**Motorised linear stage for focusing, probing and dispensing**

**Who needs it**
- Builders of bench instruments and small assembly machines, who buy through our dealers. They need a short, precise axis that arrives complete with its servo motor.
- Dealers exchange a failed motor on site, from above and behind, with hand tools.

**What it must do**
- Stroke: at least 40 mm, level.
- Payload: 3 kg, on tables up to 90 mm long. Optics ride on them, so tilt matters more than weight.
- Speed 75 mm/s; acceleration 8 m/s².
- Press or hold with 660 N at low speed, acting at the table's underside.
- Position counts of 0.2 µm or finer; lost motion on reversal 0.02 mm at most.
- 10,000 hours at full speed with the payload.
- An overrun at full speed does no damage.
- Regreasing with the table in place.
- Customers can add position switches anywhere along the travel.

**What it must fit**
- Machine pad: 150 x 40 mm, six M3 threads in two rows 18 mm apart, pitch 60 mm, first pair 15 mm from the end. Beyond the pad, 10 mm is free below its plane.
- Table underside: 20 mm above the pad. M3 screws in groups of four, 20 mm along the travel by 18 mm across.
- Customer's servo drive: 340 V DC bus, adjustable current limit, incremental encoder input.

**Limits**
- 340 x 60 x 45 mm overall, cables excluded.
- 1.4 kg without cables.
- Indoors, dry, 10 to 40 °C, light dust.
- Touchable metal earthed to IEC 60204-1.

**Volume and making**
- 500 a year.
- We have a general precision shop: machining, grinding, sheet work, moulding, printing and assembly. Outside suppliers do casting, forging, extrusion, heat treatment and coating, and sell motion components.

**Design reasoning**

## What the loads ask

Pressing sets the strength. The 660 N acts at the table's underside. With the screw 7.5 mm below that, the carriage sees 660 x 0.0075 = 5 N m of pitch.

Running sets the life. Payload and blocks weigh about 3.2 kg. I brake at 9 m/s², so they need 3.2 x 9 = 29 N; with seal and guide drag I count 35 N.

## Fine counts, 660 N and a small motor

| Choice | Taken | Rejected, and why |
|---|---|---|
| Drive | ball screw, 6 mm, 1 mm lead | 2 mm lead: 0.25 µm a count with a 2,000-line encoder. Sliding screw at 30% efficiency: 0.35 N m, above the motor's 0.25 |
| Frame | U-shaped rail, ground inside | Two bought miniature guides on a base plate: two rails to align with each other and the screw in every stage, where one grinding sets both raceways of a U |
| Motor | in line | Beside the rail on a belt: 40 + 40.6 = 80.6 mm wide, limit 60 |
| Carriage | two blocks | One block: 33 mm of ball row under a 90 mm table |
| Nut | bought with its screw | Groove ground in the block: internal thread grinding, and each block matched to its screw, for 500 a year |

At 5,000 rpm the 1 mm lead gives 83 mm/s. Four counts a line make 8,000 a turn, or 0.125 µm.

Thrust of 660 N takes 660 x 0.001 / (2π x 0.9) = 0.12 N m. The size 16 motor gives 0.25 N m continuously, which would push 1,400 N. The screw is rated 660 N dynamic and 1,170 N static, so the drive must hold the motor to 1.1 A lasting and 1.8 A peak.

The screw's root is 5.3 mm. Over the 92 mm from bearing to the nut's far end it buckles at about 9,400 N, taken as pinned. At the 4.2 mm thread relief, 1,170 N gives 84 MPa. The coupling carries 0.8 N m against 0.21.

## A rail that is frame and guide

The rail is 40 x 15 mm with a channel 25 mm wide and a 5 mm floor. One row of 2.381 mm balls runs on each side of each block, in gothic arches touched at 45 degrees, so a single row bears load up, down and sideways. I estimate a block's limit at 37 N m of pitch, still to be tested.

Two blocks spread the rows over 78 mm instead of 33. The same height error then tilts the table less than half as much. The screw drives one block; the customer's table ties on the other.

Block centres may stand 45.2 mm apart, where their screw heads touch, which leaves 45.9 mm between the bumpers. I rate this 45 mm, 0.46 mm short of each bumper; a stop from full speed at 9 m/s² takes 0.38 mm. Every millimetre of wider spacing costs a millimetre of stroke, so for 40 mm table groups may be up to 50 mm apart, less what the end switches take.

## Holding the screw without dowels

Two angular-contact bearings, 5 x 13 x 4 mm, take thrust both ways at the motor end. Their outer rings stand 0.5 mm proud, so the retainer presses on them alone. Two M3 screws at 0.6 N m clamp with 2 x 0.6 / (0.2 x 0.003) = 2,000 N, above the 1,170 N peak.

At the far end a small bearing floats with 0.5 mm of room.

Each housing has 0.2 mm of float on its four screws. With the blocks run up to it, the screw centres the housing, and then it is tightened.

The nut sits in a ground 10 mm seat. Its M9 x 0.75 nose draws it against a shoulder.

The grease pocket over the nut lies under the table, where no grease gun reaches it. So a 1.5 mm bore runs to it from behind the driven block's nipple, drilled before hardening. It lies 6.24 mm from the screw's axis, which leaves 6.24 - 0.75 - 5 = 0.49 mm of steel to the nut seat.

The motor goes on an adapter plate, so the housing keeps one motor face and another bolt pattern needs only another plate.

The coupling turns at 5,000 rpm in a housing that is open above, below and at both sides. A flat lid closes the window, and a bent guard closes the rest. Each has two M2.5 screws of its own, so the guard stays on when the motor is changed.

## Materials and processes at 500 a year

| Piece | Material | Process and what it asks |
|---|---|---|
| Rail | steel C45 | Milled, induction hardened, ground; slots in the raceway roots let the wheel run out |
| Blocks | 16MnCr5 | Milled, case hardened; pads and arches ground, and the nut seat with them |
| End caps, return guides | acetal | Moulded; separate guides free the ball turns from the tool |
| Retaining wires | stainless spring steel 301 | Bent, both hooks in one plane |
| End wipers, side seals | NBR | Wipers laser-cut for their small holes; strips die-cut |
| Wiper plates, bearing retainer | spring steel | Laser-cut flat |
| Nut cover | steel DC01 | Laser-cut flat |
| Seal saddles | stainless 304 | Laser-cut, two bends |
| Coupling lid, coupling guard | stainless 304 | Laser-cut; the lid stays flat, the guard gets two bends |
| Collar, lock nut | steel C45 | Turned; collar faces ground parallel |
| Bumpers | TPU | Moulded with barbed stems |
| Housings | aluminium 6061-T6 | Milled, anodised; seats and joint faces masked |
| Adapter plate | aluminium 6061-T6 | Milled, left bare |
| Sensor rail | aluminium 6063-T6 | Extruded C section, sawn and drilled |

Screw with nut, motor with encoder, coupling, bearings, balls, nipples and fasteners are bought.

## Cables and earth

Both cables leave the motor's encoder end, and none moves with the carriage. The earth wire ends in the motor case. From there the path runs through bare joint faces to plate, housing and rail. The coupling's lid and guard lie on bare faces of the housing too.

## Putting it together, and taking the motor off

1. Pass screw and nut into the driven block; tighten the nut, grease its pocket and close it.
2. Fill both blocks with balls; fit caps, wires, wipers and saddles.
3. Slip the follower over the screw, feed both blocks into the rail and bond the side seals.
4. Fit the motor-side housing with its bearings, then collar and lock nut; centre and tighten.
5. Fit the end housing, then its bearing, shim and clip; centre and tighten. Add the sensor rail; its end switches and the blocks' earth lead will follow here once they are drawn.
6. Fit coupling, plate and motor, then the coupling's guard and lid.

On the customer's pad, the middle pair of base screws is reached with the blocks pushed apart, so the table goes on last. To change a motor, take off the lid, then turn the coupling until its motor-side clamp screw faces the top window and loosen it. The two motor screws are reached from behind with a ball-end driver.

## Verdict on each target

| Target | Verdict |
|---|---|
| Stroke 40 mm | To be tested with the customer's drive: 45 mm with the blocks touching, of which the end switches may take 5 mm, or 30 ms at each end at full speed. At 50 mm centres the 40 mm leaves them nothing |
| 3 kg on a 90 mm table | Met for load: 3 kg at the table's end and 660 N at its underside ask 1.3 + 5 = 6.3 N m, against an estimated 37 N m for one block; tilt to be tested. A table centred on the two blocks clears the retainer by 5.9 mm or more |
| 75 mm/s, 8 m/s² | Speed met: 83 mm/s. Acceleration to be tested: 8 m/s² is 50,000 rad/s² at the screw, where the 0.21 N m peak turns at most 4 x 10⁻⁶ kg m², rotor and coupling included |
| 660 N | To be tested: motor, screw and retainer hold it; the thrust pair's rating is to be confirmed |
| 0.2 µm counts | Met: 0.125 µm |
| Lost motion 0.02 mm | To be tested: the nut has 0.01 mm, and coupling wind-up adds to it |
| 10,000 h | To be tested: the screw reaches (660/35)³ x 10⁶ turns, or 22,000 h; bearings, seals and the blocks' earth lead are unproven |
| Overrun | Missed with the motor still pushing: to stop its 1,170 N a bumper must push back harder, above the screw's static rating. End switches must cut the torque first, at some cost in stroke; which switches, what trips them and how they act on the drive have to be worked out. The coasting motor's push on the screw is then to be tested, and so is the squeeze: I estimate 2.4 mm at peak current, and metal meets at 2.8 mm |
| Regreasing | To be tested: nipples feed the guide with the table in place, and the driven block's nipple also feeds the nut, through the bore to its pocket. How nut and guide share the grease is unproven |
| Position switches | Met: a slot for M3 square nuts along the whole rail |
| Motor exchange | Met: the clamp screw from above, the two motor screws from behind with the driver slanted past the motor's side |
| Pad and table fit | Met: six base holes at 18 x 60 mm, the first pair 15 mm from the end; block tops 12.5 + 7.5 = 20 mm up, with M3 threads at 20 x 18 mm; the motor hangs 7.8 mm below the pad's plane, 10 allowed |
| 340 V drive | Met, with the current limits set to 1.1 and 1.8 A: the motor is made for 340 V and has an incremental encoder |
| 340 x 60 x 45 mm | Met without the end switches: 301.5 x 53.8 x 40.8 mm. They may add 6.2 mm of width |
| 1.4 kg | Estimated 1.2 kg; to be weighed |
| Earthing | Missed: the blocks and table reach earth only through greased balls, whose film can insulate. A flexible earth lead must join them to the rail; where it ends on the blocks, its loop and its life in bending have to be worked out |
| Indoors, dry, 10 to 40 °C, light dust | Not shown: dust can reach the bare screw, so a wiper at the nut or a cover over the channel has to be designed, then run in dust. The makers must confirm motor and grease for 10 to 40 °C |

Weak spots:
- A wrong current limit lets the motor overload the screw: 1,400 N at its lasting torque, against 1,170 N static. This stays open until there is a sure way to set and check both limits at first start.
- Work finer than 0.01 mm must approach from one side.
- The channel is open on top. Wipers and side strips guard the guide's balls, but nothing wipes the screw; I don't release it so.

Two more stop the release: an overrun with the motor still pushing, and blocks without a sure earth. Before release every stage must get its end switches, its earth lead and a wiper or cover for its screw. The model has none of these yet.

design.py (build123d, millimetres) builds the pieces and their assembly, and ends with product, the parts list, where each made piece names the folder of its shop programs. Part 1 of 2:

FILE: design.py
"""Miniature ball-screw guide actuator (size 20, 1 mm lead, two blocks) with a size 16 servo motor in line.

x runs along the rail from its motor end. Heights are measured from the screw's axis, which stands AXIS_Z above the floor.
"""
from functools import cache
from math import cos, radians, sin, sqrt, tan

from build123d import *


# Threads and stock holes
PITCH = {1.6: 0.35, 2: 0.4, 2.5: 0.45, 3: 0.5}
CLEAR = {1.6: 1.8, 2: 2.2, 2.5: 2.9, 3: 3.4}
DRILL_POINT = tan(radians(31))  # height of a 118 degree point over its radius
LEAD_IN = 0.3
DRAFT = 1
SIDES = (-1, 1)

# Rail
RAIL_L, RAIL_W, RAIL_H = 150, 40, 15
BASE_Z = -12.5
RAIL_TOP = BASE_Z + RAIL_H
CHANNEL_W, FLOOR_Z = 25, -7.5
LIP_CHAMFER, EDGE_CHAMFER = 0.8, 0.5
ROOT_R = 0.762  # a 0.03 inch cutter's corner
BASE_HOLES = [(x, s * 9) for x in (15, 75, 135) for s in SIDES]  # size 20 guide actuator base: M3, 18 x 60
BASE_CBORE_D, BASE_CBORE_DEPTH = 6.5, 3
# Each housing floats 0.2 on its four screws until the ball screw has centred it
UPPER_SCREWS = [(s * 16.7, -0.5) for s in SIDES]
HOUSING_SCREWS = UPPER_SCREWS + [(y, -8) for y, _ in UPPER_SCREWS]
SUNK_SCREWS = [(s * 15.5, -8) for s in SIDES]
END_SCREWS = UPPER_SCREWS + SUNK_SCREWS
END_THREAD = 7.5

# Guide: one loaded row on each side of a block, in gothic arches. The balls are picked by grade to take up the play.
GUIDE_BALL_D, GUIDE_BALL_PITCH = 2.381, 2.44  # 3/32 inch
BALL_Y, BALL_Z = 12, -3
BALL_LINES = [(s * BALL_Y, BALL_Z) for s in SIDES]
ARCH_R, ARCH_OFFSET = 1.24, 0.034  # flanks of 0.52 ball diameters, touched at 45 degrees: a block bears 6,300 N, or 37 N m of pitch
RELIEF_W, RELIEF_Y, BLOCK_RELIEF_Y = 0.8, 13.9, 10.7  # the wheel's run-out in each raceway's root; the retaining wire runs in the rail's
RACE_MOUTH_D = 3.4  # leads the balls into the rail
TURN_R, RETURN_D = 2.1, 2.7
TURN_Y = BALL_Y - TURN_R
RETURN_Y = TURN_Y - TURN_R

# Blocks
DRIVEN_X, FOLLOWER_X = 49.3, 98.7
BLOCK_L, BLOCK_W = 33, 23
BLOCK_BOTTOM, BLOCK_TOP, RECESS_Z = -7, 7.5, 6
RECESS_W, RECESS_R = 11, 0.381  # a 0.015 inch cutter's corner
TABLE_HOLES = [(a * 10, b * 9) for a in SIDES for b in SIDES]  # size 20 block top: M3, 20 x 18
TABLE_THREAD = 4.5
SADDLE_SCREWS = [(0, s * 9) for s in SIDES]
CAP_SCREWS = [(s * 9.3, 1) for s in SIDES]
CAP_PINS, CAP_PIN_D, CAP_PIN_L, CAP_PIN_HOLE_D = [(s * 9.5, 4.6) for s in SIDES], 1.5, 1.2, 1.6  # line the ball turns up with the return bores
SMALL_THREAD = 3.6
LOW_HEAD = {1.6: (2.4, 0.5), 2: (3.5, 0.8)}  # JCIS 10-70 No. 0 pan heads, across and high
SCREW_WAY_D = 7.2

# End caps and seals
CAP_T, CAP_TOP, CAP_W, CAP_FOOT_W, WING_Z, CAP_CHAMFER = 4.4, 7.2, 26.6, 24.2, 2.9, 0.7
SCOOP_R, SCOOP_START = 1.05, 1.8
CAP_CORINGS, CAP_CORING_DEPTH = [(0, -5.3, 11, 1.4), (-10.9, 4.8, 2.6, 2.6), (8, 4.8, 8.4, 2.6), (-5.9, 0, 2.6, 1.8), (5.9, 0.8, 2.6, 3.4)], 2  # y, z, width, height
PORT, INSERT_D, INSERT_L = (-5.8, 3.7), 4, 3
PORT_D, PORT_WAY_D = 3.2, 4.9
NIPPLE_L, NIPPLE_THREAD = 4.2, 3.5
FEED_R, BRANCH_Z, GREASE_W, GREASE_DEPTH = 4.7, -5.9, 0.5, 1.2
GUIDE_R, GUIDE_H, GUIDE_PLAY = TURN_R - RETURN_D / 2, 4.6, 0.05  # each end stands 0.95 deep in its socket
GATE_T, GATE_W, GATE_ROOM = 0.4, 0.6, 0.6  # the guide's gate stub hangs in a notch
WIRE_D, WIRE_Y, WIRE_BEND_R, WIRE_BEND, WIRE_LEG, WIRE_ROOM = 0.4, 13.5, 0.8, 115, 0.8, 0.1
WIRE_BEND_X = CAP_T - WIRE_ROOM - WIRE_D / 2 - WIRE_BEND_R  # from the block's end
WIPER_T, LIP_PRESS, WIPER_GAP, WIPER_BORE = 0.5, 0.03, 0.1, 6.6  # it touches in the raceways only, with about 1 N
SEAL_PLATE_T = 0.38
SEAL_FACE = BLOCK_L / 2 + CAP_T + WIPER_T + SEAL_PLATE_T
SADDLE_T, SADDLE_R, SADDLE_W, SADDLE_L, STRAP_W = 0.3, 0.3, 23.6, 32, 9.4
SADDLE_LEG_Z = (0, 5.3)
SIDE_SEAL_L, SIDE_SEAL_T, SIDE_SEAL_H = 32.8, 1.2, 4.4  # it is bonded as it rests on the rail's lip, and skims that without pressing

# Ball screw 6 x 1, right hand, bought ground with its nut and finished ends
SCREW_D, LEAD, BALL_CIRCLE_R, GROOVE_R = 6, 1, 3.075, 0.415
DRIVE_END_D, DRIVE_END_X = 4, -22  # size 20 guide actuator drive end: 4 h7
LOCK_D, LOCK_PITCH, LOCK_THREAD_X, LOCK_RELIEF_D, LOCK_RELIEF_W = 5, 0.5, (-16.3, -11.3), 4.2, 1.3
FLANGE_D, FLANGE_X = 7, 2.6
NECK_D, THREAD_X = 5.2, (4.4, 149)
TAIL_D, TAIL_X = 4, (152, 158)
SHIM_D, SHIM_T = 6, 0.5  # keeps the clip's lugs off the standing ring
CLIP_GROOVE_D, CLIP_T, CLIP_GROOVE_W, CLIP_BACK, CLIP_LUG = 3.8, 0.4, 0.5, 0.9, 2.2  # DIN 471 4

# The shop has no thread grinder, so the nut isn't cut in the driven block but screwed into a ground seat in it
NUT_D, NUT_X, NUT_BORE, NUT_PLAY = 10, (5, 16), 6.3, 0.01
NOSE_D, NOSE_PITCH, NOSE_L, NOSE_THREAD, NOSE_DRILL, NOSE_DRILL_DEPTH = 9, 0.75, 4.5, 6, 8.3, 7.5
WAIST_D, WAIST_W, OIL_HOLE_D, NUT_SLOT = 9.4, 3, 1, (1.5, 1)
COVER_X, COVER_L, COVER_W, COVER_T, COVER_R = 11.2, 10.4, 10, 0.91, 0.6
COVER_SCREWS = [(s * 3.1, s * 3.3) for s in SIDES]
COVER_SCREW_THREAD, GREASE_POCKET_D = 2.4, 4
NUT_FEED, NUT_FEED_D = (4.7, 4.1), 1.5  # starts under the nipple's port and passes the nut seat with 0.49 of wall
FEED_LINK_Y, FEED_LINK_D, FEED_LINK_DEPTH = 3.1, 2.8, 2.6  # joins the feed to the pocket, under the nut cover

# Screw bearings: bore, outside, width, and the diameters of the two rings' shoulders
THRUST = (5, 13, 4, 7.6, 10.4)
SUPPORT = (4, 9, 4, 5.6, 7.4)
# The retainer bears on the outer rings alone, at any width of theirs and depth of their seat; its two screws, at 0.6 N m, clamp them with 2,000 N
PROUD = 0.5
THRUST_X = PROUD - 2 * THRUST[2]
COLLAR_D, COLLAR_L, COLLAR_BORE = 7.4, 4.5, 5.03
LOCK_NUT_D, LOCK_NUT_L, LOCK_NUT_FLATS = 11, 4, 10
LOCK_NUT_X = THRUST_X - COLLAR_L - LOCK_NUT_L
RETAINER_T, RETAINER_W, RETAINER_Z, RETAINER_BORE, RETAINER_R = 2.66, 24.4, (-7.2, 9.5), 10.4, 1.5
RETAINER_SCREWS = [(s * 9, 0.6) for s in SIDES]

# Bumpers of 55 Shore D: an overrun at full speed and peak current squeezes one by 2.4, and metal meets metal only after 2.8
BUMPER_L, BUMPER_W, BUMPER_Z, BUMPER_ARCH_R = 6.1, 21, (-7.2, -2.3), 5.2
STEMS = [(s * 7.5, -4.4) for s in SIDES]
STEM_D, STEM_BARB_D, STEM_L, STEM_HOLE_D, STEM_HOLE_DEPTH = 2.6, 2.95, 2.2, 2.5, 3

# Motor-side housing
HOUSING_L, HOUSING_W, HOUSING_BOTTOM, HOUSING_TOP = 49, 39.6, -12, 17
WALL_T, WALL_TOP = 8, 17
WINDOW_X, WINDOW_W, WINDOW_R = (-37.5, -11.5), 27, 2
SKIRT_Z, SKIRT_T, CEILING_Z, NOTCH_L = 2.5, 2.5, 10.5, 7
SEAT_BOSS_W, POCKET_R = 20, 3.3
FOOT_CHAMFER, HOUSING_THREAD = 3, 7
PILOT_D, PILOT_L, PILOT_PLAY = 20, 2, 0.03  # size 20 guide actuator motor face: 20 H7, four M3 on 29
PLATE_SCREWS = [(a * 14.5 * cos(radians(30)), b * 14.5 * sin(radians(30))) for a in SIDES for b in SIDES]
COVER_HOLES = [(-3.7, s * 9) for s in SIDES]
COVER_THREAD, COVER_HOLE_CSK = 5, 3.6
KEY_WAY_D = 3.8  # lets a straight driver through to each of the rail's four screws

# Coupling lid and guard, each on two screws in the housing's wall; the guard's sides end short of the sensor rail
SHIELD_X, SHIELD_W, SHIELD_T, SHIELD_R = (-40.5, -1.2), 33, 0.8, 0.8
GUARD_SIDE_END, GUARD_TOP = -6.5, 12.5

# End housing
END_T, END_TOP, END_CHAMFER = 10, 7, 1
END_EAR_T, END_NOTCH_R = 5.5, 3.2
END_BOSS_D, END_BOSS_L, END_BOSS_BORE = 9, 3, 7
FLOAT = 0.5  # room for the support bearing as the screw grows

# Sensor rail; its slot takes M3 square nuts, DIN 562
SENSOR_X, SENSOR_L, SENSOR_Z = -6, 161, BASE_Z + 10
SENSOR_H, SENSOR_T, SENSOR_BACK, SENSOR_LIP, SENSOR_WALL, SENSOR_SLOT = 9.5, 4.5, 1.6, 0.9, 1.8, 4.8
SENSOR_SCREWS, SENSOR_THREAD = (25, 75, 125), 3.2
SENSOR_CSK_D = 4.5

# Coupling and adapter plate
COUPLING_D, COUPLING_X, COUPLING_GAPS, COUPLING_GAP_W = 19, (-39.5, -16.5), (-24.6, -22.4), 0.8
CLAMP_X, CLAMP_Y, CLAMP_SEAT_Z = (-35.5, -19.2), 5.8, -2.5
PLATE_T, PLATE_BORE, CBORE_D, PLATE_CBORE_DEPTH = 11, 14, 6, 4
PLATE_X, SHORT_THREAD = -HOUSING_L - PLATE_T, 6.5

# Servo motor, bought with its encoder and cables. Size 16: 40.6 square, pilot 20, bolt circle 46.7, shaft 6.35
MOTOR_W, MOTOR_EDGE_R = 40.6, 0.8
AXIS_Z = MOTOR_W / 2
BOLT = 46.7 / 2 / sqrt(2)
MOTOR_SCREWS = [(-s * BOLT, s * BOLT) for s in SIDES]
BODY_L, ENCODER_L, REAR_CAP_T, REAR_CAP_R = 47, 31.5, 3, 0.6
MOTOR_FLANGE_T, SCALLOP_L, SCALLOP_R = 9, 25, 18.6
SEAM_CHAMFER, FLANGE_CHAMFER = 0.4, 0.2
REAR_X = PLATE_X - BODY_L - ENCODER_L
SHAFT_D, SHAFT_L, SHAFT_IN, SHAFT_PLAY = 6.35, 28, 20, 0.05
POWER_X, FEEDBACK_X = -113.5, -131.8
GLAND_D, GLAND_L, GLAND_FLATS = 10, 9, 12
CABLE_D, CORE_D, SIGNAL_D = 6, 1.4, 0.8
LABEL_L, LABEL_W, LABEL_T, LABEL_R = 26, 33, 0.2, 1

BLOCK_OVERALL = 2 * (SEAL_FACE + LOW_HEAD[2][1])
NEAR_STOP = PROUD + RETAINER_T + BUMPER_L + SEAL_FACE - DRIVEN_X
FAR_STOP = RAIL_L - BUMPER_L - SEAL_FACE - FOLLOWER_X
BLOCK_GAP = FOLLOWER_X - DRIVEN_X - BLOCK_OVERALL
STROKE = 45
HOME = round((NEAR_STOP + FAR_STOP + BLOCK_GAP - STROKE) / 2, 1)

UP = (Align.CENTER, Align.CENTER, Align.MIN)
DOWN = (Align.CENTER, Align.CENTER, Align.MAX)
FROM_BELOW = (Align.CENTER, Align.MIN)


# Modelling aids
def across(x):
    """A sketch plane square to the axis: its coordinates are y and z."""
    return Plane.YZ.offset(x)


def end_face(x, way, spots=((0, 0),)):
    """Places at (y, z) on a face that looks along the axis."""
    return [Plane((x, y, z), x_dir=(0, 1, 0), z_dir=(way, 0, 0)).location for y, z in spots]


def top_face(z, spots):
    """Places at (x, y) on a face that looks up."""
    return [Location((x, y, z)) for x, y in spots]


def bottom_face(z, spots):
    """Places at (x, y) on a face that looks down."""
    return [Location((x, y, z), (180, 0, 0)) for x, y in spots]


def side_face(y, way, spots):
    """Places at (x, z) on a face that looks sideways."""
    return [Plane((x, y, z), x_dir=(1, 0, 0), z_dir=(0, way, 0)).location for x, z in spots]


def turned(outline, axis=Axis.X):
    """A solid of revolution from (along, radius) points."""
    with BuildPart() as part:
        with BuildSketch(Plane.XZ):
            Polygon(*(outline if axis == Axis.X else [(r, z) for z, r in outline]), align=None)
        revolve(axis=axis)
    return part.part


def hole(places, d, depth, point=False, mouth=0):
    """Sinks a hole at each place: flat or with a drill's point, and countersunk to the diameter mouth."""
    r, sink = d / 2, max(mouth - d, 0) / 2
    lip = [(0, r + sink), (-sink, r)] if sink else [(0, r)]
    cutter = turned([(0, 0), *lip, (-depth, r), (-depth - point * r * DRILL_POINT, 0)], Axis.Z)
    with Locations(*places):
        add(cutter, mode=Mode.SUBTRACT)


def drilled_depth(d, thread):
    return thread + 2 * PITCH[d]


def tapped(places, d, thread, mouth=0):
    """Blind tapped holes with their tap drill's run-out."""
    hole(places, d, thread, mouth=mouth)
    hole(places, d - PITCH[d], drilled_depth(d, thread), point=True)


def gothic_arch(y, z, opens):
    """A raceway's section round the ball line at (y, z); opens is the way along y that it opens. Each flank has its centre beyond the ball's."""
    with BuildSketch() as arch:
        for side, mode in zip(SIDES, (Mode.ADD, Mode.INTERSECT)):
            with Locations((y + opens * ARCH_OFFSET, z + side * ARCH_OFFSET)):
                Circle(ARCH_R, mode=mode)
    return arch.sketch


def mirrored(half):
    """A closed outline from its +y half."""
    return [*half, *[(-y, z) for y, z in reversed(half)]]


# The guide
def make_rail():
    with BuildPart() as rail:
        with BuildSketch(across(0)) as section:
            with Locations((0, BASE_Z)):
                Rectangle(RAIL_W, RAIL_H, align=FROM_BELOW)
            chamfer(section.vertices().group_by(Axis.Y)[-1], EDGE_CHAMFER)
            with Locations((0, FLOOR_Z)):
                RectangleRounded(CHANNEL_W, RAIL_H, ROOT_R, align=FROM_BELOW, mode=Mode.SUBTRACT)
            chamfer(section.vertices().group_by(Axis.Y)[-1].sort_by(Axis.X)[1:3], LIP_CHAMFER)
            for side, line in zip(SIDES, BALL_LINES):
                add(gothic_arch(*line, -side), mode=Mode.SUBTRACT)
            with Locations((0, BALL_Z)):
                Rectangle(2 * RELIEF_Y, RELIEF_W, mode=Mode.SUBTRACT)
        extrude(amount=RAIL_L)
        hole(top_face(FLOOR_Z, BASE_HOLES), CLEAR[3], RAIL_H)
        hole(top_face(FLOOR_Z + 1, BASE_HOLES), BASE_CBORE_D, BASE_CBORE_DEPTH + 1)
        for x, way, screws in ((0, -1, HOUSING_SCREWS), (RAIL_L, 1, END_SCREWS)):
            tapped(end_face(x, way, screws), 3, END_THREAD)
            hole(end_face(x, way, BALL_LINES), ARCH_R, RACE_MOUTH_D / 2, mouth=RACE_MOUTH_D)
        tapped(side_face(-RAIL_W / 2, -1, [(x, SENSOR_Z) for x in SENSOR_SCREWS]), 2, SENSOR_THREAD)
    return rail.part


@cache
def block_body():
    """What both blocks share: raceways, return bores, four pads and the tapped holes."""
    with BuildPart() as block:
        with BuildSketch(across(-BLOCK_L / 2)):
            with Locations((0, BLOCK_BOTTOM)):
                Rectangle(BLOCK_W, BLOCK_TOP - BLOCK_BOTTOM, align=FROM_BELOW)
            for side, line in zip(SIDES, BALL_LINES):
                add(gothic_arch(*line, side), mode=Mode.SUBTRACT)
            with Locations(*BALL_LINES):
                Rectangle(2 * (BALL_Y - BLOCK_RELIEF_Y), RELIEF_W, mode=Mode.SUBTRACT)
            with Locations(*[(s * RETURN_Y, BALL_Z) for s in SIDES]):
                Circle(RETURN_D / 2, mode=Mode.SUBTRACT)
        extrude(amount=BLOCK_L)
        for plane in (Plane.YZ, Plane.XZ):
            with BuildSketch(plane):
                with Locations((0, RECESS_Z)):
                    RectangleRounded(RECESS_W, BLOCK_TOP, RECESS_R, align=FROM_BELOW)
            extrude(amount=BLOCK_L, both=True, mode=Mode.SUBTRACT)
        tapped(top_face(BLOCK_TOP, TABLE_HOLES), 3, TABLE_THREAD)
        tapped(top_face(RECESS_Z, SADDLE_SCREWS), 2, SMALL_THREAD)
        for way in SIDES:
            tapped(end_face(way * BLOCK_L / 2, way, CAP_SCREWS), 2, SMALL_THREAD)
            hole(end_face(way * BLOCK_L / 2, way, CAP_PINS), CAP_PIN_HOLE_D, CAP_PIN_L + 0.3, point=True)
    return block.part


def make_follower_block():
    with BuildPart() as block:
        add(block_body())
        hole(end_face(BLOCK_L / 2, 1), SCREW_WAY_D, BLOCK_L)
    return block.part


def make_driven_block():
    """The nut is centred by its seat, and drawn against the seat's shoulder by its threaded nose. The pocket over its waist holds grease."""
    shoulder = NUT_X[0]
    with BuildPart() as block:
        add(block_body())
        hole(end_face(BLOCK_L / 2, 1), SCREW_WAY_D, BLOCK_L)
        hole(end_face(BLOCK_L / 2, 1), NUT_D, BLOCK_L / 2 - shoulder, mouth=NUT_D + 2 * LEAD_IN)
        hole(end_face(shoulder, 1), NOSE_D, NOSE_THREAD)
        hole(end_face(shoulder, 1), NOSE_DRILL, NOSE_DRILL_DEPTH, point=True)
        hole(top_face(RECESS_Z, [(COVER_X, 0)]), GREASE_POCKET_D, RECESS_Z)
        hole(top_face(RECESS_Z, [(COVER_X, FEED_LINK_Y)]), FEED_LINK_D, FEED_LINK_DEPTH)
        hole(end_face(-BLOCK_L / 2, -1, [NUT_FEED]), NUT_FEED_D, BLOCK_L / 2 + COVER_X, point=True)
        tapped(top_face(RECESS_Z, [(COVER_X + x, y) for x, y in COVER_SCREWS]), 1.6, COVER_SCREW_THREAD)
    return block.part


def cap_outline(foot_w, bottom):
    """The end view of cap, wiper and plate: a foot in the rail's channel, and two wings over its lips."""
    c = CAP_CHAMFER
    return mirrored([(foot_w / 2 - c, bottom), (foot_w / 2, bottom + c), (foot_w / 2, WING_Z), (CAP_W / 2, WING_Z), (CAP_W / 2, CAP_TOP - c), (CAP_W / 2 - c, CAP_TOP)])


def end_cap_body():
    """A scoop on each side reaches into the rail's raceway; the retaining wire lies on its rib."""
    with BuildPart() as body:
        with BuildSketch(across(0)):
            Polygon(*cap_outline(CAP_FOOT_W, BLOCK_BOTTOM), align=None)
            with Locations(*BALL_LINES):
                Circle(SCOOP_R)
            with Locations((0, BALL_Z)):
                Rectangle(2 * WIRE_Y - WIRE_D, WIRE_D + WIRE_ROOM)
        extrude(amount=CAP_T, taper=DRAFT)
        with BuildSketch(across(CAP_T)):
            for y, z, w, h in CAP_CORINGS:
                with Locations((y, z)):
                    RectangleRounded(w, h, 0.5)
        extrude(amount=-CAP_CORING_DEPTH, mode=Mode.SUBTRACT)
        hole(end_face(CAP_T, 1, [PORT]), INSERT_D, INSERT_L)
        with BuildSketch(Plane.XY.offset(BALL_Z)):
            add(hook_slot())
            mirror(about=Plane.XZ)
        extrude(amount=WIRE_D / 2 + WIRE_ROOM, both=True, mode=Mode.SUBTRACT)
    return body.part


def hook_slot():
    """The room in the cap's outer face for the wire's hook, seen from above. Its floor falls inward, so that the hook snaps over it."""
    with BuildSketch() as slot:
        with BuildLine():
            floor = CenterArc((WIRE_BEND_X, WIRE_Y - WIRE_BEND_R), WIRE_BEND_R - WIRE_D / 2, 90, -WIRE_BEND)
            leg = PolarLine(floor @ 1, WIRE_LEG + WIRE_ROOM, -WIRE_BEND)
            end = PolarLine(leg @ 1, CAP_T - (leg @ 1).X, 90 - WIRE_BEND, length_mode=LengthMode.HORIZONTAL)
            Polyline(end @ 1, (CAP_T, WIRE_Y), (WIRE_BEND_X, WIRE_Y), floor @ 0)
        make_face()
    return slot.sketch


def grease_ways():
    """One feed runs from the port round the screw to a fork under it; from there two equal branches rise into the two ball turns."""
    inlet = Vector(PORT).normalized() * FEED_R
    runs = [(PORT, inlet), ((0, -FEED_R), (0, BRANCH_Z)), ((-RETURN_Y, BRANCH_Z), (RETURN_Y, BRANCH_Z)), *[((s * RETURN_Y, BRANCH_Z), (s * RETURN_Y, BALL_Z)) for s in SIDES]]
    with BuildSketch() as ways:
        SlotArc(Edge.make_three_point_arc(inlet, (-FEED_R, 0), (0, -FEED_R)), GREASE_W)
        for a, b in runs:
            SlotCenterPoint((Vector(a) + Vector(b)) / 2, b, GREASE_W)
    return ways.sketch


def make_end_cap():
    """Turns the balls of both circuits from the raceway into the return bore, and leads the grease to both; the block's end face closes its ways."""
    with BuildSketch(Plane.XZ) as turn_section:
        Rectangle(TURN_R, RETURN_D, align=(Align.MIN, Align.CENTER))
        with Locations((TURN_R, 0)):
            Circle(RETURN_D / 2)
    turn = revolve(turn_section.sketch, Axis.Z)
    with BuildPart() as cap:
        add(end_cap_body())
        with Locations(*[(0, s * TURN_Y, BALL_Z) for s in SIDES]):
            add(turn, mode=Mode.SUBTRACT)
            Cylinder(GUIDE_R + GUIDE_PLAY, GUIDE_H + 2 * GUIDE_PLAY, mode=Mode.SUBTRACT)
            Box(2 * (GATE_T + GUIDE_PLAY), GATE_W + 2 * GUIDE_PLAY, GUIDE_H / 2 + GATE_ROOM, align=DOWN, mode=Mode.SUBTRACT)
        with Locations(*[(0, s * (CAP_FOOT_W / 2 + 0.9), BALL_Z) for s in SIDES]):
            Box(2 * SCOOP_START, 2, RETURN_D + 0.4, mode=Mode.SUBTRACT)
        extrude(across(0) * grease_ways(), GREASE_DEPTH, dir=(1, 0, 0), mode=Mode.SUBTRACT)
        hole(end_face(0, -1, [PORT]), PORT_D, CAP_T)
        hole(end_face(0, -1), SCREW_WAY_D, CAP_T)
        hole(end_face(0, -1, CAP_SCREWS), CLEAR[2], CAP_T)
        with Locations(*end_face(0, -1, CAP_PINS)):
            Cylinder(CAP_PIN_D / 2, CAP_PIN_L, align=UP)
        chamfer(cap.edges().group_by(Axis.X)[0], 0.2)
    return cap.part


def make_return_guide():
    """The half-round on the inside of a ball turn."""
    with BuildPart() as guide:
        Cylinder(GUIDE_R, GUIDE_H)
        split(bisect_by=Plane.YZ)
    return guide.part


def make_retaining_wire():
    """Keeps a row of balls in its block while that is out of the rail; it hooks over both end caps."""
    reach = BLOCK_L / 2 + WIRE_BEND_X
    with BuildPart() as wire:
        with BuildLine() as path:
            Line((-reach, 0), (reach, 0))
            for side in SIDES:
                bend = CenterArc((side * reach, -WIRE_BEND_R), WIRE_BEND_R, 90, -side * WIRE_BEND)
                PolarLine(bend @ 1, WIRE_LEG, -90 - side * (WIRE_BEND - 90))
        line = path.wire()
        with BuildSketch(Plane(line @ 0, z_dir=line % 0)):
            Circle(WIRE_D / 2)
        sweep(path=line)
    return wire.part


def end_sheet(outline, bore, thickness, lip_r=None):
    with BuildPart() as sheet:
        with BuildSketch(across(0)):
            Polygon(*outline, align=None)
            if lip_r:
                with Locations(*BALL_LINES):
                    Circle(lip_r)
            Circle(bore / 2, mode=Mode.SUBTRACT)
            with Locations(*CAP_SCREWS):
                Circle(CLEAR[2] / 2, mode=Mode.SUBTRACT)
            with Locations(PORT):
                Circle(PORT_WAY_D / 2, mode=Mode.SUBTRACT)
        extrude(amount=thickness)
    return sheet.part


def make_end_wiper():
    return end_sheet(cap_outline(CHANNEL_W - 2 * WIPER_GAP, FLOOR_Z + WIPER_GAP), WIPER_BORE, WIPER_T, GUIDE_BALL_D / 2 + LIP_PRESS)


def make_wiper_plate():
    return end_sheet(cap_outline(CAP_FOOT_W, BLOCK_BOTTOM), SCREW_WAY_D, SEAL_PLATE_T)


def make_seal_saddle():
    """A strap across the block, whose two long legs carry the side seals."""
    low, high = SADDLE_LEG_Z
    with BuildPart() as saddle:
        with BuildSketch(across(-SADDLE_L / 2)):
            with Locations((0, RECESS_Z + SADDLE_T - BLOCK_W / 2)):
                RectangleRounded(SADDLE_W + 2 * SADDLE_T, BLOCK_W, SADDLE_R + SADDLE_T)
                RectangleRounded(SADDLE_W, BLOCK_W - 2 * SADDLE_T, SADDLE_R, mode=Mode.SUBTRACT)
        extrude(amount=SADDLE_L)
        split(bisect_by=Plane.XY.offset(low))
        with Locations(*[(s * (SADDLE_L + STRAP_W) / 2, 0, high) for s in SIDES]):
            Box(SADDLE_L, CAP_W, BLOCK_TOP, align=UP, mode=Mode.SUBTRACT)
        hole(top_face(RECESS_Z + SADDLE_T, SADDLE_SCREWS), CLEAR[2], SADDLE_T)
    return saddle.part


def make_side_seal():
    with BuildPart() as seal:
        Box(SIDE_SEAL_L, SIDE_SEAL_T, SIDE_SEAL_H)
    return seal.part


def make_nut_cover():
    """Closes the grease pocket over the nut."""
    with BuildPart() as cover:
        with BuildSketch():
            RectangleRounded(COVER_L, COVER_W, COVER_R)
            with Locations(*COVER_SCREWS):
                Circle(CLEAR[1.6] / 2, mode=Mode.SUBTRACT)
        extrude(amount=COVER_T)
    return cover.part


# The screw's bearings
def make_spacer_collar():
    bore, outside, c = COLLAR_BORE / 2, COLLAR_D / 2, 0.2
    return turned([(0, bore), (0, outside), (COLLAR_L - c, outside), (COLLAR_L, outside - c), (COLLAR_L, bore + c), (COLLAR_L - c, bore)])


def make_lock_nut():
    bore, outside, c = LOCK_D / 2, LOCK_NUT_D / 2, LEAD_IN
    with BuildPart() as nut:
        add(turned([(0, bore), (0, outside), (LOCK_NUT_L - c, outside), (LOCK_NUT_L, outside - c), (LOCK_NUT_L, bore)]))
        Box(2 * LOCK_NUT_L, LOCK_NUT_FLATS, LOCK_NUT_D + 1, mode=Mode.INTERSECT)
        hole(top_face(outside, [(LOCK_NUT_L / 2, 0)]), 2, outside)
    return nut.part


def make_bearing_retainer():
    with BuildPart() as retainer:
        with BuildSketch(across(0)):
            with Locations((0, RETAINER_Z[0])):
                RectangleRounded(RETAINER_W, RETAINER_Z[1] - RETAINER_Z[0], RETAINER_R, align=FROM_BELOW)
            Circle(RETAINER_BORE / 2, mode=Mode.SUBTRACT)
            with Locations(*RETAINER_SCREWS):
                Circle(CLEAR[3] / 2, mode=Mode.SUBTRACT)
            with Locations(*STEMS):
                Circle(STEM_HOLE_D / 2, mode=Mode.SUBTRACT)
        extrude(amount=RETAINER_T)
    return retainer.part


def make_bumper():
    stem = turned([(0, 0), (0, STEM_D / 2), (0.5, STEM_D / 2), (0.9, STEM_BARB_D / 2), (STEM_L, STEM_D / 2 - 0.2), (STEM_L, 0)], Axis.Z)
    with BuildPart() as bumper:
        with BuildSketch(across(0)):
            with Locations((0, BUMPER_Z[0])):
                RectangleRounded(BUMPER_W, BUMPER_Z[1] - BUMPER_Z[0], 1.5, align=FROM_BELOW)
        extrude(amount=BUMPER_L, taper=DRAFT)
        with Locations(across(0)):
            Cone(BUMPER_ARCH_R, BUMPER_ARCH_R + BUMPER_L * tan(radians(DRAFT)), BUMPER_L, align=UP, mode=Mode.SUBTRACT)
        with Locations(*end_face(0, -1, STEMS)):
            add(stem)
    return bumper.part


# The housings
def make_motor_housing():
    """Carries the thrust bearings at the rail's end and the motor on its flange; the coupling lies in its window."""
    left, right = WINDOW_X
    with BuildPart() as housing:
        with BuildSketch(across(-HOUSING_L)) as section:
            with Locations((0, HOUSING_BOTTOM)):
                Rectangle(HOUSING_W, HOUSING_TOP - HOUSING_BOTTOM, align=FROM_BELOW)
            chamfer(section.vertices().group_by(Axis.Y)[0], FOOT_CHAMFER)
        extrude(amount=HOUSING_L - WALL_T)
        with BuildSketch(across(-WALL_T)) as wall:
            with Locations((0, HOUSING_BOTTOM)):
                Rectangle(HOUSING_W, WALL_TOP - HOUSING_BOTTOM, align=FROM_BELOW)
            chamfer(wall.vertices().group_by(Axis.Y)[-1], EDGE_CHAMFER)
        extrude(amount=WALL_T)
        with BuildSketch(Plane.XY.offset(HOUSING_TOP)):
            with Locations(((left + right) / 2, 0)):
                RectangleRounded(right - left, WINDOW_W, WINDOW_R)
        extrude(amount=CEILING_Z - HOUSING_TOP, mode=Mode.SUBTRACT)
        for sketch, z in zip(housing_underside(), (SKIRT_Z, CEILING_Z)):
            extrude(Plane.XY.offset(z) * sketch, HOUSING_BOTTOM - z, mode=Mode.SUBTRACT)
        hole(end_face(0, 1), THRUST[1], -THRUST_X, mouth=THRUST[1] + 2 * LEAD_IN)
        hole(end_face(0, 1), RETAINER_BORE, -right)
        hole(end_face(0, 1, HOUSING_SCREWS), CLEAR[3], WALL_T)
        tapped(end_face(0, 1, RETAINER_SCREWS), 3, HOUSING_THREAD)
        tapped(top_face(WALL_TOP, COVER_HOLES) + bottom_face(HOUSING_BOTTOM, COVER_HOLES), 2.5, COVER_THREAD, mouth=COVER_HOLE_CSK)
        hole(end_face(-HOUSING_L, -1), PILOT_D, HOUSING_L + left, mouth=PILOT_D + 2 * LEAD_IN)
        hole(end_face(-HOUSING_L, -1, HOUSING_SCREWS), KEY_WAY_D, HOUSING_L + left)
        tapped(end_face(-HOUSING_L, -1, PLATE_SCREWS), 3, HOUSING_THREAD)
    return housing.part


def housing_underside():
    """The two levels that are open from below: under the skirts, and between them."""
    left, right = WINDOW_X
    start = (Align.MIN, Align.CENTER)
    with BuildSketch() as under:
        with Locations((left, 0)):
            Rectangle(right - left, 2 * HOUSING_W, align=start)
        with Locations(*[(-WALL_T, s * (SEAT_BOSS_W + HOUSING_W) / 2) for s in SIDES]):
            RectangleRounded(WALL_T + POCKET_R, HOUSING_W, POCKET_R, align=(Align.MAX, Align.CENTER))
    with BuildSketch() as between:
        with Locations((left, 0)):
            RectangleRounded(right - left, HOUSING_W - 2 * SKIRT_T, POCKET_R, align=start)
            Rectangle(NOTCH_L, 2 * HOUSING_W, align=start)
    return under.sketch, between.sketch


def make_coupling_lid():
    """Closes the housing's window; it comes off to reach the coupling's clamp screw."""
    start, end = SHIELD_X
    with BuildPart() as lid:
        with BuildSketch():
            with Locations(((start + end) / 2, 0)):
                RectangleRounded(end - start, SHIELD_W, WINDOW_R)
            with Locations(*COVER_HOLES):
                Circle(CLEAR[2.5] / 2, mode=Mode.SUBTRACT)
        extrude(amount=SHIELD_T)
    return lid.part


def make_coupling_guard():
    """A bent trough that closes the housing's sides and underside; its tongue is screwed under the wall."""
    start, end = SHIELD_X
    inside, height = HOUSING_W + 2 * SHIELD_R, 2 * (GUARD_TOP - HOUSING_BOTTOM)
    with BuildPart() as guard:
        with BuildSketch(across(start)):
            with Locations((0, GUARD_TOP)):
                RectangleRounded(inside + 2 * SHIELD_T, height + 2 * SHIELD_T, SHIELD_R + SHIELD_T)
                RectangleRounded(inside, height, SHIELD_R, mode=Mode.SUBTRACT)
                Rectangle(2 * HOUSING_W, height, align=FROM_BELOW, mode=Mode.SUBTRACT)
        extrude(amount=end - start)
        with Locations(*[(GUARD_SIDE_END, s * (SHIELD_W + HOUSING_W) / 2, GUARD_TOP) for s in SIDES]):
            Box(HOUSING_W, HOUSING_W, 2 * HOUSING_W, align=(Align.MIN, Align.CENTER, Align.CENTER), mode=Mode.SUBTRACT)
        hole(top_face(HOUSING_BOTTOM, COVER_HOLES), CLEAR[2.5], SHIELD_T)
    return guard.part


def make_end_housing():
    with BuildPart() as housing:
        with BuildSketch(across(0)) as section:
            with Locations((0, HOUSING_BOTTOM)):
                Rectangle(HOUSING_W, END_TOP - HOUSING_BOTTOM, align=FROM_BELOW)
            chamfer(section.vertices().group_by(Axis.Y)[-1], END_CHAMFER)
        extrude(amount=END_T)
        with Locations(*end_face(0, -1)):
            Cylinder(END_BOSS_D / 2, END_BOSS_L, align=UP)
        extrude(across(END_EAR_T) * end_notches(), END_T - END_EAR_T, mode=Mode.SUBTRACT)
        hole(end_face(END_T, 1), SUPPORT[1], RAIL_L + END_T - TAIL_X[0] + FLOAT, mouth=SUPPORT[1] + 2 * LEAD_IN)
        hole(end_face(END_T, 1), END_BOSS_BORE, END_T + END_BOSS_L)
        hole(end_face(0, -1, END_SCREWS), CLEAR[3], END_T)
        hole(end_face(END_T, 1, SUNK_SCREWS), CBORE_D, END_T - END_EAR_T)
        hole(end_face(0, -1, STEMS), STEM_HOLE_D, STEM_HOLE_DEPTH, point=True)
    return housing.part


def end_notches():
    """The open corners in which the end housing's upper screw heads lie."""
    with BuildSketch() as notches:
        y, z = UPPER_SCREWS[1]
        with Locations((y - END_NOTCH_R, z - END_NOTCH_R)):
            RectangleRounded(RAIL_H, RAIL_H, END_NOTCH_R, align=Align.MIN)
        mirror(about=Plane.YZ)
    return notches.sketch


def sensor_rail_section():
    """A C section in (y, z), its back on y = 0 and its slot toward -y."""
    half = [(0, SENSOR_H / 2), (-SENSOR_T + 0.4, SENSOR_H / 2), (-SENSOR_T, SENSOR_H / 2 - 0.4), (-SENSOR_T, SENSOR_SLOT / 2), (SENSOR_LIP - SENSOR_T, SENSOR_SLOT / 2),
            (SENSOR_LIP - SENSOR_T, SENSOR_H / 2 - SENSOR_WALL), (-SENSOR_BACK, SENSOR_H / 2 - SENSOR_WALL)]
    return [*half, *[(y, -z) for y, z in reversed(half)]]


def make_sensor_rail():
    with BuildPart() as rail:
        with BuildSketch(across(0)):
            Polygon(*sensor_rail_section(), align=None)
        extrude(amount=SENSOR_L)
        hole(side_face(-SENSOR_BACK, -1, [(x - SENSOR_X, 0) for x in SENSOR_SCREWS]), CLEAR[2], SENSOR_BACK, mouth=SENSOR_CSK_D)
    return rail.part


def motor_square(x0, x1):
    with BuildPart() as square:
        with BuildSketch(across(x0)):
            RectangleRounded(MOTOR_W, MOTOR_W, MOTOR_EDGE_R)
        extrude(amount=x1 - x0)
    return square.part


def spigot(x, way, d, length):
    """Adds a pilot with a lead-in to a face that looks along the axis."""
    add(turned([(x, 0), (x, d / 2), (x + way * (length - LEAD_IN), d / 2), (x + way * length, d / 2 - LEAD_IN), (x + way * length, 0)]))


def make_adapter_plate():
    with BuildPart() as plate:
        add(motor_square(0, PLATE_T))
        spigot(PLATE_T, 1, PILOT_D - PILOT_PLAY, PILOT_L)
        hole(end_face(0, -1), PILOT_D, PILOT_L + 0.5, mouth=PILOT_D + 2 * LEAD_IN)
        hole(end_face(0, -1), PLATE_BORE, PLATE_T + PILOT_L)
        hole(end_face(0, -1, PLATE_SCREWS), CLEAR[3], PLATE_T)
        hole(end_face(0, -1, PLATE_SCREWS), CBORE_D, PLATE_CBORE_DEPTH)
        tapped(end_face(0, -1, MOTOR_SCREWS), 2.5, SHORT_THREAD)
    return plate.part


# Bought parts
def make_ball_screw():
    c, lock, journal, tail = LEAD_IN, LOCK_D / 2, THRUST[0] / 2, TAIL_D / 2
    clip = TAIL_X[0] + SUPPORT[2] + SHIM_T
    outline = [(DRIVE_END_X, DRIVE_END_D / 2 - c), (DRIVE_END_X + c, DRIVE_END_D / 2), (LOCK_THREAD_X[0], DRIVE_END_D / 2), (LOCK_THREAD_X[0], lock - 0.4), (LOCK_THREAD_X[0] + 0.4, lock),
               (LOCK_THREAD_X[1], lock), (LOCK_THREAD_X[1], LOCK_RELIEF_D / 2), (LOCK_THREAD_X[1] + LOCK_RELIEF_W - c, LOCK_RELIEF_D / 2), (LOCK_THREAD_X[1] + LOCK_RELIEF_W, journal),
               (PROUD, journal), (PROUD, FLANGE_D / 2), (FLANGE_X, FLANGE_D / 2), (FLANGE_X, NECK_D / 2), (THREAD_X[0], NECK_D / 2), (THREAD_X[0], SCREW_D / 2),
               (THREAD_X[1] - 0.4, SCREW_D / 2), (THREAD_X[1], NECK_D / 2), (TAIL_X[0], NECK_D / 2), (TAIL_X[0], tail),
               (clip, tail), (clip, CLIP_GROOVE_D / 2), (clip + CLIP_GROOVE_W, CLIP_GROOVE_D / 2), (clip + CLIP_GROOVE_W, tail), (TAIL_X[1] - c, tail), (TAIL_X[1], tail - c)]
    with BuildSketch(Plane.XZ) as section:
        with Locations((BALL_CIRCLE_R, 0)):
            Circle(GROOVE_R)
    turn = sweep(section.sketch, Edge.make_helix(LEAD, LEAD, BALL_CIRCLE_R), is_frenet=True)
    first = THREAD_X[0] - 1.15 * LEAD
    with BuildPart() as screw:
        add(turned([(DRIVE_END_X, 0), *outline, (TAIL_X[1], 0)]), rotation=(90, 0, 0))
        with Locations(*[across(first + k * LEAD) for k in range(round((THREAD_X[1] - first) / LEAD) + 1)]):
            add(turn, mode=Mode.SUBTRACT)
    return screw.part


def make_ball_nut():
    """A sleeve with a threaded nose, an oil hole in its waist, and two slots for the spanner. Its balls and their returns aren't drawn"""
    (shoulder, end), r, bore, c = NUT_X, (NUT_D - NUT_PLAY) / 2, NUT_BORE / 2, LEAD_IN
    tip, relief = shoulder - NOSE_L, shoulder - NOSE_PITCH
    waist = [(COVER_X - WAIST_W / 2, r), (COVER_X - WAIST_W / 2, WAIST_D / 2), (COVER_X + WAIST_W / 2, WAIST_D / 2), (COVER_X + WAIST_W / 2, r)]
    with BuildPart() as nut:
        add(turned([(tip, bore), (tip, NOSE_D / 2 - c), (tip + c, NOSE_D / 2), (relief, NOSE_D / 2), (relief, NOSE_D / 2 - 0.5), (shoulder, NOSE_D / 2 - 0.5), (shoulder, r), *waist, (end, r), (end, bore)]))
        hole(top_face(r, [(COVER_X, 0)]), OIL_HOLE_D, r)
        with Locations(*end_face(end, 1)):
            Box(NUT_D, *NUT_SLOT, align=DOWN, mode=Mode.SUBTRACT)
    return nut.part


def make_motor_case():
    """Flange, stator body and encoder housing with their two seams; x = 0 is the mounting face. Two corners are rounded off for the screws."""
    with BuildPart() as flange:
        add(motor_square(-MOTOR_FLANGE_T, 0))
        chamfer(flange.edges().group_by(Axis.X)[0], FLANGE_CHAMFER)
    with BuildPart() as body:
        with BuildSketch(across(-MOTOR_FLANGE_T)) as section:
            Rectangle(MOTOR_W, MOTOR_W)
            corners = section.vertices()
            fillet([v for v in corners if v.X * v.Y < 0], SCALLOP_R)
            fillet([v for v in corners if v.X * v.Y > 0], MOTOR_EDGE_R)
        extrude(amount=-SCALLOP_L)
        add(motor_square(-BODY_L, -MOTOR_FLANGE_T - SCALLOP_L))
        chamfer(body.edges().group_by(Axis.X)[-1], FLANGE_CHAMFER)
        chamfer(body.edges().group_by(Axis.X)[0], SEAM_CHAMFER)
    with BuildPart() as encoder:
        add(motor_square(-BODY_L - ENCODER_L, -BODY_L))
        chamfer(encoder.edges().group_by(Axis.X)[-1], SEAM_CHAMFER)
    with BuildPart() as case:
        add([flange.part, body.part, encoder.part])
        spigot(0, 1, PILOT_D - PILOT_PLAY, PILOT_L)
        hole(end_face(PILOT_L, 1), SHAFT_D + SHAFT_PLAY, PILOT_L + SHAFT_IN + SHAFT_PLAY)
        hole(end_face(0, 1, MOTOR_SCREWS), CLEAR[2.5], MOTOR_FLANGE_T)
    return case.part


def make_motor_shaft():
    r, c = SHAFT_D / 2, LEAD_IN
    return turned([(-SHAFT_IN, 0), (-SHAFT_IN, r), (SHAFT_L - c, r), (SHAFT_L, r - c), (SHAFT_L, 0)])


def make_motor_rear_cap():
    with BuildPart() as cap:
        add(motor_square(-REAR_CAP_T, 0))
        fillet(cap.edges().group_by(Axis.X)[0], REAR_CAP_R)
    return cap.part


def make_motor_label():
    with BuildPart() as label:
        with BuildSketch():
            RectangleRounded(LABEL_L, LABEL_W, LABEL_R)
        extrude(amount=LABEL_T)
    return label.part


def make_coupling():
    """Two slit clamping hubs and a spacer, joined by disc packs."""
    x0, x1 = COUPLING_X
    r, half = COUPLING_D / 2, COUPLING_GAP_W / 2
    gaps = [p for x in COUPLING_GAPS for p in ((x - half, r), (x - half, r - 2), (x + half, r - 2), (x + half, r))]
    with BuildPart() as coupling:
        add(turned([(x0, SHAFT_D / 2), (x0, r - LEAD_IN), (x0 + LEAD_IN, r), *gaps, (x1 - LEAD_IN, r), (x1, r - LEAD_IN), (x1, DRIVE_END_D / 2),
                    (COUPLING_GAPS[1] + half, DRIVE_END_D / 2), (COUPLING_GAPS[1] + half, SHAFT_D / 2)]))
        for end, way, length in ((x0, 1, 8), (x1, -1, 5.2)):
            with Locations((end + way * length / 2, r / 2, 0)):
                Box(length, r, 0.8, mode=Mode.SUBTRACT)
        seats = [Location((x, CLAMP_Y, CLAMP_SEAT_Z), (180, 0, 0)) for x in CLAMP_X]
        with Locations(*seats):
            Cylinder(2.1, r, align=UP, mode=Mode.SUBTRACT)
        hole(seats, CLEAR[2], -CLAMP_SEAT_Z)
        hole(seats, 2, 7.5)
    return coupling.part


def make_ring(bore, outside, width):
    with BuildPart() as ring:
        Cylinder(outside / 2, width, align=UP)
        Cylinder(bore / 2, width, align=UP, mode=Mode.SUBTRACT)
    return ring.part


def ball_track(size, play=0):
    """(z, radius) of the groove in a bearing's inner ring."""
    middle, r = size[2] / 2, size[3] / 2 + play
    return [(middle - 0.7 + play, r), (middle - 0.3, r - 0.25), (middle + 0.3, r - 0.25), (middle + 0.7 - play, r)]


def make_inner_ring(size):
    bore, _, width, shoulder, _ = size
    return turned([(0, bore / 2), (0, shoulder / 2), *ball_track(size), (width, shoulder / 2), (width, bore / 2)], Axis.Z)


def make_outer_ring(size):
    """The outer ring as one with its balls and shields, which lie a little inside its faces."""
    _, outside, width, inner, shoulder = size
    r, shield = outside / 2, inner / 2 + 0.02
    return turned([(0.3, shield), (0.3, shoulder / 2), (0, shoulder / 2), (0, r - 0.15), (0.15, r), (width - 0.15, r), (width, r - 0.15), (width, shoulder / 2),
                   (width - 0.3, shoulder / 2), (width - 0.3, shield), *reversed(ball_track(size, 0.02))], Axis.Z)


def make_retaining_ring(groove_d, thickness, back, lug):
    """DIN 471, from its groove and the radial widths of its back and its lugs."""
    r = groove_d / 2
    with BuildPart() as ring:
        with BuildSketch():
            with Locations((-back / 5, 0)):
                Circle(r + 0.8 * back)
            with Locations((r - lug / 2, 0)):
                RectangleRounded(2 * lug, 1.5 * lug, lug / 4, align=(Align.MIN, Align.CENTER))
            Rectangle(groove_d + lug, lug / 6, align=(Align.MIN, Align.CENTER), mode=Mode.SUBTRACT)
            Circle(r + lug, mode=Mode.INTERSECT)
            Circle(r, mode=Mode.SUBTRACT)
        extrude(amount=thickness)
    return ring.part


def headed(d, length, head, socket=None):
    """A screw from its head's (z, radius) outline, with a hexagon socket (across flats, depth) or else a cross recess."""
    top, tip = head[0][0], 0.12 * d
    with BuildPart() as screw:
        add(turned([(top, 0), *head, (tip - length, d / 2), (-length, d / 2 - tip), (-length, 0)], Axis.Z))
        with BuildSketch(Plane.XY.offset(top)):
            if socket:
                RegularPolygon(socket[0] / 2, 6, major_radius=False)
            else:
                Rectangle(d, d / 4)
                Rectangle(d / 4, d)
        extrude(amount=-(socket[1] if socket else d / 2), mode=Mode.SUBTRACT)
    return screw.part


def make_cap_screw(d, length):
    r, key = {2: (1.9, 1.5), 2.5: (2.25, 2), 3: (2.75, 2.5)}[d]
    return headed(d, length, [(d, r - d / 12), (0.9 * d, r), (0, r), (0, d / 2)], (key, 0.55 * d))


def make_low_cap_screw(length):
    """DIN 7984 M3."""
    return headed(3, length, [(2, 2.5), (1.75, 2.75), (0, 2.75), (0, 1.5)], (2, 1.5))


def make_low_pan_screw(d, length):
    r, high = LOW_HEAD[d][0] / 2, LOW_HEAD[d][1]
    return headed(d, length, [(high, 0.6 * r), (0.8 * high, 0.85 * r), (0.45 * high, r), (0, r), (0, d / 2)])


def make_countersunk_screw(d, length, head_d, key):
    return headed(d, length, [(0, head_d / 2), ((d - head_d) / 2, d / 2)], (key, 0.4 * d))


def make_set_screw(d, length, key):
    return headed(d, length, [(0, d / 2)], (key, 0.39 * d))


def make_ball(d):
    with BuildPart() as ball:
        Sphere(d / 2)
    return ball.part


def make_insert():
    return turned([(-INSERT_L, 1.5), (-INSERT_L, INSERT_D / 2), (0, INSERT_D / 2), (0, 1.5)], Axis.Z)


def make_grease_nipple():
    with BuildPart() as nipple:
        add(turned([(-NIPPLE_THREAD, 0.5), (-NIPPLE_THREAD, 1.5), (1.6, 1.5), (2.1, 1.1), (2.8, 1.5), (3.5, 1.5), (NIPPLE_L, 0.9), (NIPPLE_L, 0.5)], Axis.Z))
        with BuildSketch():
            RegularPolygon(2, 6, major_radius=False)
            Circle(0.5, mode=Mode.SUBTRACT)
        extrude(amount=1.6)
    return nipple.part


def make_cable_gland():
    bore = CABLE_D / 2 + 0.05
    with BuildPart() as gland:
        add(turned([(0, bore), (0, GLAND_D / 2), (GLAND_L - 1, GLAND_D / 2), (GLAND_L, bore + 0.8), (GLAND_L, bore)], Axis.Z))
        for start, length in ((0, 2), (3, GLAND_L - 4)):
            with BuildSketch(Plane.XY.offset(start)):
                RegularPolygon(GLAND_FLATS / 2, 6, major_radius=False, rotation=30)
                Circle(bore, mode=Mode.SUBTRACT)
            extrude(amount=length)
    return gland.part


# Where the balls lie
def strung(points, pitch):
    """Centres of balls that follow each other along a line of close points."""
    centres = [points[0]]
    for point in points:
        if (point - centres[-1]).length >= pitch:
            centres.append(point)
    return centres


def guide_ball_centres():
    """Both circuits of one block, about its middle."""
    circuit = SlotCenterToCenter(BLOCK_L, 2 * TURN_R).wire()
    centres = strung(circuit.positions([k / 8000 for k in range(8000)]), GUIDE_BALL_PITCH)[:-1]
    return [Vector(s * c.X, s * (c.Y + TURN_Y), BALL_Z) for s in SIDES for c in centres]


if __name__ == "__main__":
    AXIS = Location((0, 0, AXIS_Z))

    def at(x, y=0, z=0):
        return Location((x, y, AXIS_Z + z))

    def on_end(x, way, spots=((0, 0),)):
        return [AXIS * place for place in end_face(x, way, spots)]

    def along(x):
        return on_end(x, 1)[0]

    blocks = [at(DRIVEN_X), at(FOLLOWER_X)]
    ends = [block * Rot(0, 0, turn) for block in blocks for turn in (180, 0)]
    ports = [end * end_face(BLOCK_L / 2 + CAP_T, 1, [PORT])[0] for end in ends]
    cover = at(DRIVEN_X + COVER_X, 0, RECESS_Z)
    guide_balls = guide_ball_centres()
    end_cap, return_guide, end_wiper, wiper_plate, wire = make_end_cap(), make_return_guide(), make_end_wiper(), make_wiper_plate(), make_retaining_wire()
    saddle, side_seal, bumper, insert = make_seal_saddle(), make_side_seal(), make_bumper(), make_insert()
    guide_ball, nipple, gland = make_ball(GUIDE_BALL_D), make_grease_nipple(), make_cable_gland()
    thrust_inner, thrust_outer = make_inner_ring(THRUST), make_outer_ring(THRUST)
    cap_m2x6, cap_m25x5, cap_m25x14, cap_m3x12, cap_m3x14 = (make_cap_screw(*size) for size in ((2, 6), (2.5, 5), (2.5, 14), (3, 12), (3, 14)))
    pan_m16x25, pan_m2x3, pan_m2x8 = (make_low_pan_screw(*size) for size in ((1.6, 2.5), (2, 3), (2, 8)))
    low_m3x8, sunk_m2x4 = make_low_cap_screw(8), make_countersunk_screw(2, 4, 4.48, 1.3)
    set_m2x3, set_m3x3 = make_set_screw(2, 3, 0.9), make_set_screw(3, 3, 1.5)

    assembly = Compound(children=[
        at(0) * make_rail(),  # Rail-1
        at(0) * make_motor_housing(),  # Motor-side housing-1
        at(RAIL_L) * make_end_housing(),  # End housing-1
        *[place * cap_m3x14 for place in on_end(-WALL_T, -1, HOUSING_SCREWS)],  # Housing screw
        *[place * cap_m3x12 for place in on_end(RAIL_L + END_EAR_T, 1, END_SCREWS)],  # End housing screw
        at(SENSOR_X, -RAIL_W / 2, SENSOR_Z) * make_sensor_rail(),  # Sensor rail-1
        *[AXIS * place * sunk_m2x4 for place in side_face(-RAIL_W / 2 - SENSOR_BACK, -1, [(x, SENSOR_Z) for x in SENSOR_SCREWS])],  # Sensor rail screw
        at(0) * make_ball_screw(),  # Ball screw-1
        blocks[0] * make_ball_nut(),  # Ball nut-1
        *[along(THRUST_X + k * THRUST[2]) * thrust_outer for k in range(2)],  # Thrust bearing outer ring
        *[along(THRUST_X + k * THRUST[2]) * thrust_inner for k in range(2)],  # Thrust bearing inner ring
        at(PROUD) * make_bearing_retainer(),  # Bearing retainer-1
        *[place * low_m3x8 for place in on_end(PROUD + RETAINER_T, 1, RETAINER_SCREWS)],  # Retainer screw
        at(THRUST_X - COLLAR_L) * make_spacer_collar(),  # Spacer collar-1
        at(LOCK_NUT_X) * make_lock_nut(),  # Lock nut-1
        at(LOCK_NUT_X + LOCK_NUT_L / 2, 0, LOCK_D / 2 + 3) * set_m2x3,  # Lock nut set screw-1
        along(TAIL_X[0]) * make_outer_ring(SUPPORT),  # Support bearing outer ring-1
        along(TAIL_X[0]) * make_inner_ring(SUPPORT),  # Support bearing inner ring-1
        along(TAIL_X[0] + SUPPORT[2]) * make_ring(TAIL_D + 0.05, SHIM_D, SHIM_T),  # Support bearing shim-1
        along(TAIL_X[0] + SUPPORT[2] + SHIM_T) * make_retaining_ring(CLIP_GROOVE_D, CLIP_T, CLIP_BACK, CLIP_LUG),  # Support bearing clip-1
        *[place * bumper for place in (at(PROUD + RETAINER_T), at(RAIL_L) * Rot(0, 0, 180))],  # Bumper
        blocks[0] * make_driven_block(),  # Driven block-1
        blocks[1] * make_follower_block(),  # Follower block-1
        *[block * Pos(c) * guide_ball for block in blocks for c in guide_balls],  # Guide ball
        *[block * Rot(0, 0, turn) * Pos(0, WIRE_Y, BALL_Z) * wire for block in blocks for turn in (180, 0)],  # Ball retaining wire
        cover * make_nut_cover(),  # Nut cover-1
        *[cover * place * pan_m16x25 for place in top_face(COVER_T, COVER_SCREWS)],  # Nut cover screw
        *[end * Pos(BLOCK_L / 2, s * TURN_Y, BALL_Z) * return_guide for end in ends for s in SIDES],  # Return guide
        *[end * Pos(BLOCK_L / 2, 0, 0) * end_cap for end in ends],  # End cap
        *[port * insert for port in ports],  # Port insert
        *[end * Pos(BLOCK_L / 2 + CAP_T, 0, 0) * end_wiper for end in ends],  # End wiper
        *[end * Pos(SEAL_FACE - SEAL_PLATE_T, 0, 0) * wiper_plate for end in ends],  # Wiper plate
        *[end * place * pan_m2x8 for end in ends for place in end_face(SEAL_FACE, 1, CAP_SCREWS)],  # End cap screw
        *[port * nipple for port in (ports[0], ports[3])],  # Grease nipple
        *[port * set_m3x3 for port in ports[1:3]],  # Grease plug
        *[block * saddle for block in blocks],  # Seal saddle
        *[block * place * pan_m2x3 for block in blocks for place in top_face(RECESS_Z + SADDLE_T, SADDLE_SCREWS)],  # Saddle screw
        *[block * Pos(0, s * (SADDLE_W / 2 + SADDLE_T + SIDE_SEAL_T / 2), RAIL_TOP + SIDE_SEAL_H / 2) * side_seal for block in blocks for s in SIDES],  # Side seal
        at(0) * make_coupling(),  # Coupling-1
        *[at(x, CLAMP_Y, CLAMP_SEAT_Z) * Rot(180, 0, 0) * cap_m2x6 for x in CLAMP_X],  # Coupling clamp screw
        at(PLATE_X) * make_adapter_plate(),  # Adapter plate-1
        *[place * cap_m3x12 for place in on_end(PLATE_X + PLATE_CBORE_DEPTH, -1, PLATE_SCREWS)],  # Plate screw
        at(PLATE_X) * make_motor_case(),  # Motor case-1
        at(PLATE_X) * make_motor_shaft(),  # Motor shaft-1
        at(REAR_X) * make_motor_rear_cap(),  # Motor rear cap-1
        at(REAR_X + ENCODER_L / 2, 0, AXIS_Z) * make_motor_label(),  # Motor label-1
        *[AXIS * place * gland for place in side_face(AXIS_Z, 1, [(POWER_X, 0), (FEEDBACK_X, 0)])],  # Cable gland
        *[place * cap_m25x14 for place in on_end(PLATE_X - MOTOR_FLANGE_T, -1, MOTOR_SCREWS)],  # Motor screw
        at(0) * make_coupling_guard(),  # Coupling guard-1
        *[AXIS * place * cap_m25x5 for place in bottom_face(HOUSING_BOTTOM - SHIELD_T, COVER_HOLES)],  # Guard screw
        at(0, 0, HOUSING_TOP) * make_coupling_lid(),  # Coupling lid-1
        *[AXIS * place * cap_m25x5 for place in top_face(HOUSING_TOP + SHIELD_T, COVER_HOLES)],  # Lid screw
    ])

    def named(piece, *numbers):
        return [f"{piece}-{n}" for n in numbers]

    def put(copies, way=None, travel=20, **more):
        step = {"put": [copies] if isinstance(copies, str) else copies, **more}
        return step | {"from": way, "travel": travel} if way else step

    def made(folder, material, finish, **more):
        return {"folder": folder, "material": material, "finish": finish, **more}

    def bought(name, finish, material, grams, **more):
        return {"bought": name, "finish": finish, "material": material, "grams": grams, **more}

    def thread(d, pitch, start, end, male=True):
        return {"male": male, "d": d, "pitch": pitch, "from": start, "to": end}

    def bought_screw(kind, d, length, finish, grams):
        return bought(f"{kind} M{d} x {length}", finish, "steel", grams, threads=[thread(d, PITCH[d], [0, 0, 0], [0, 0, -length])])
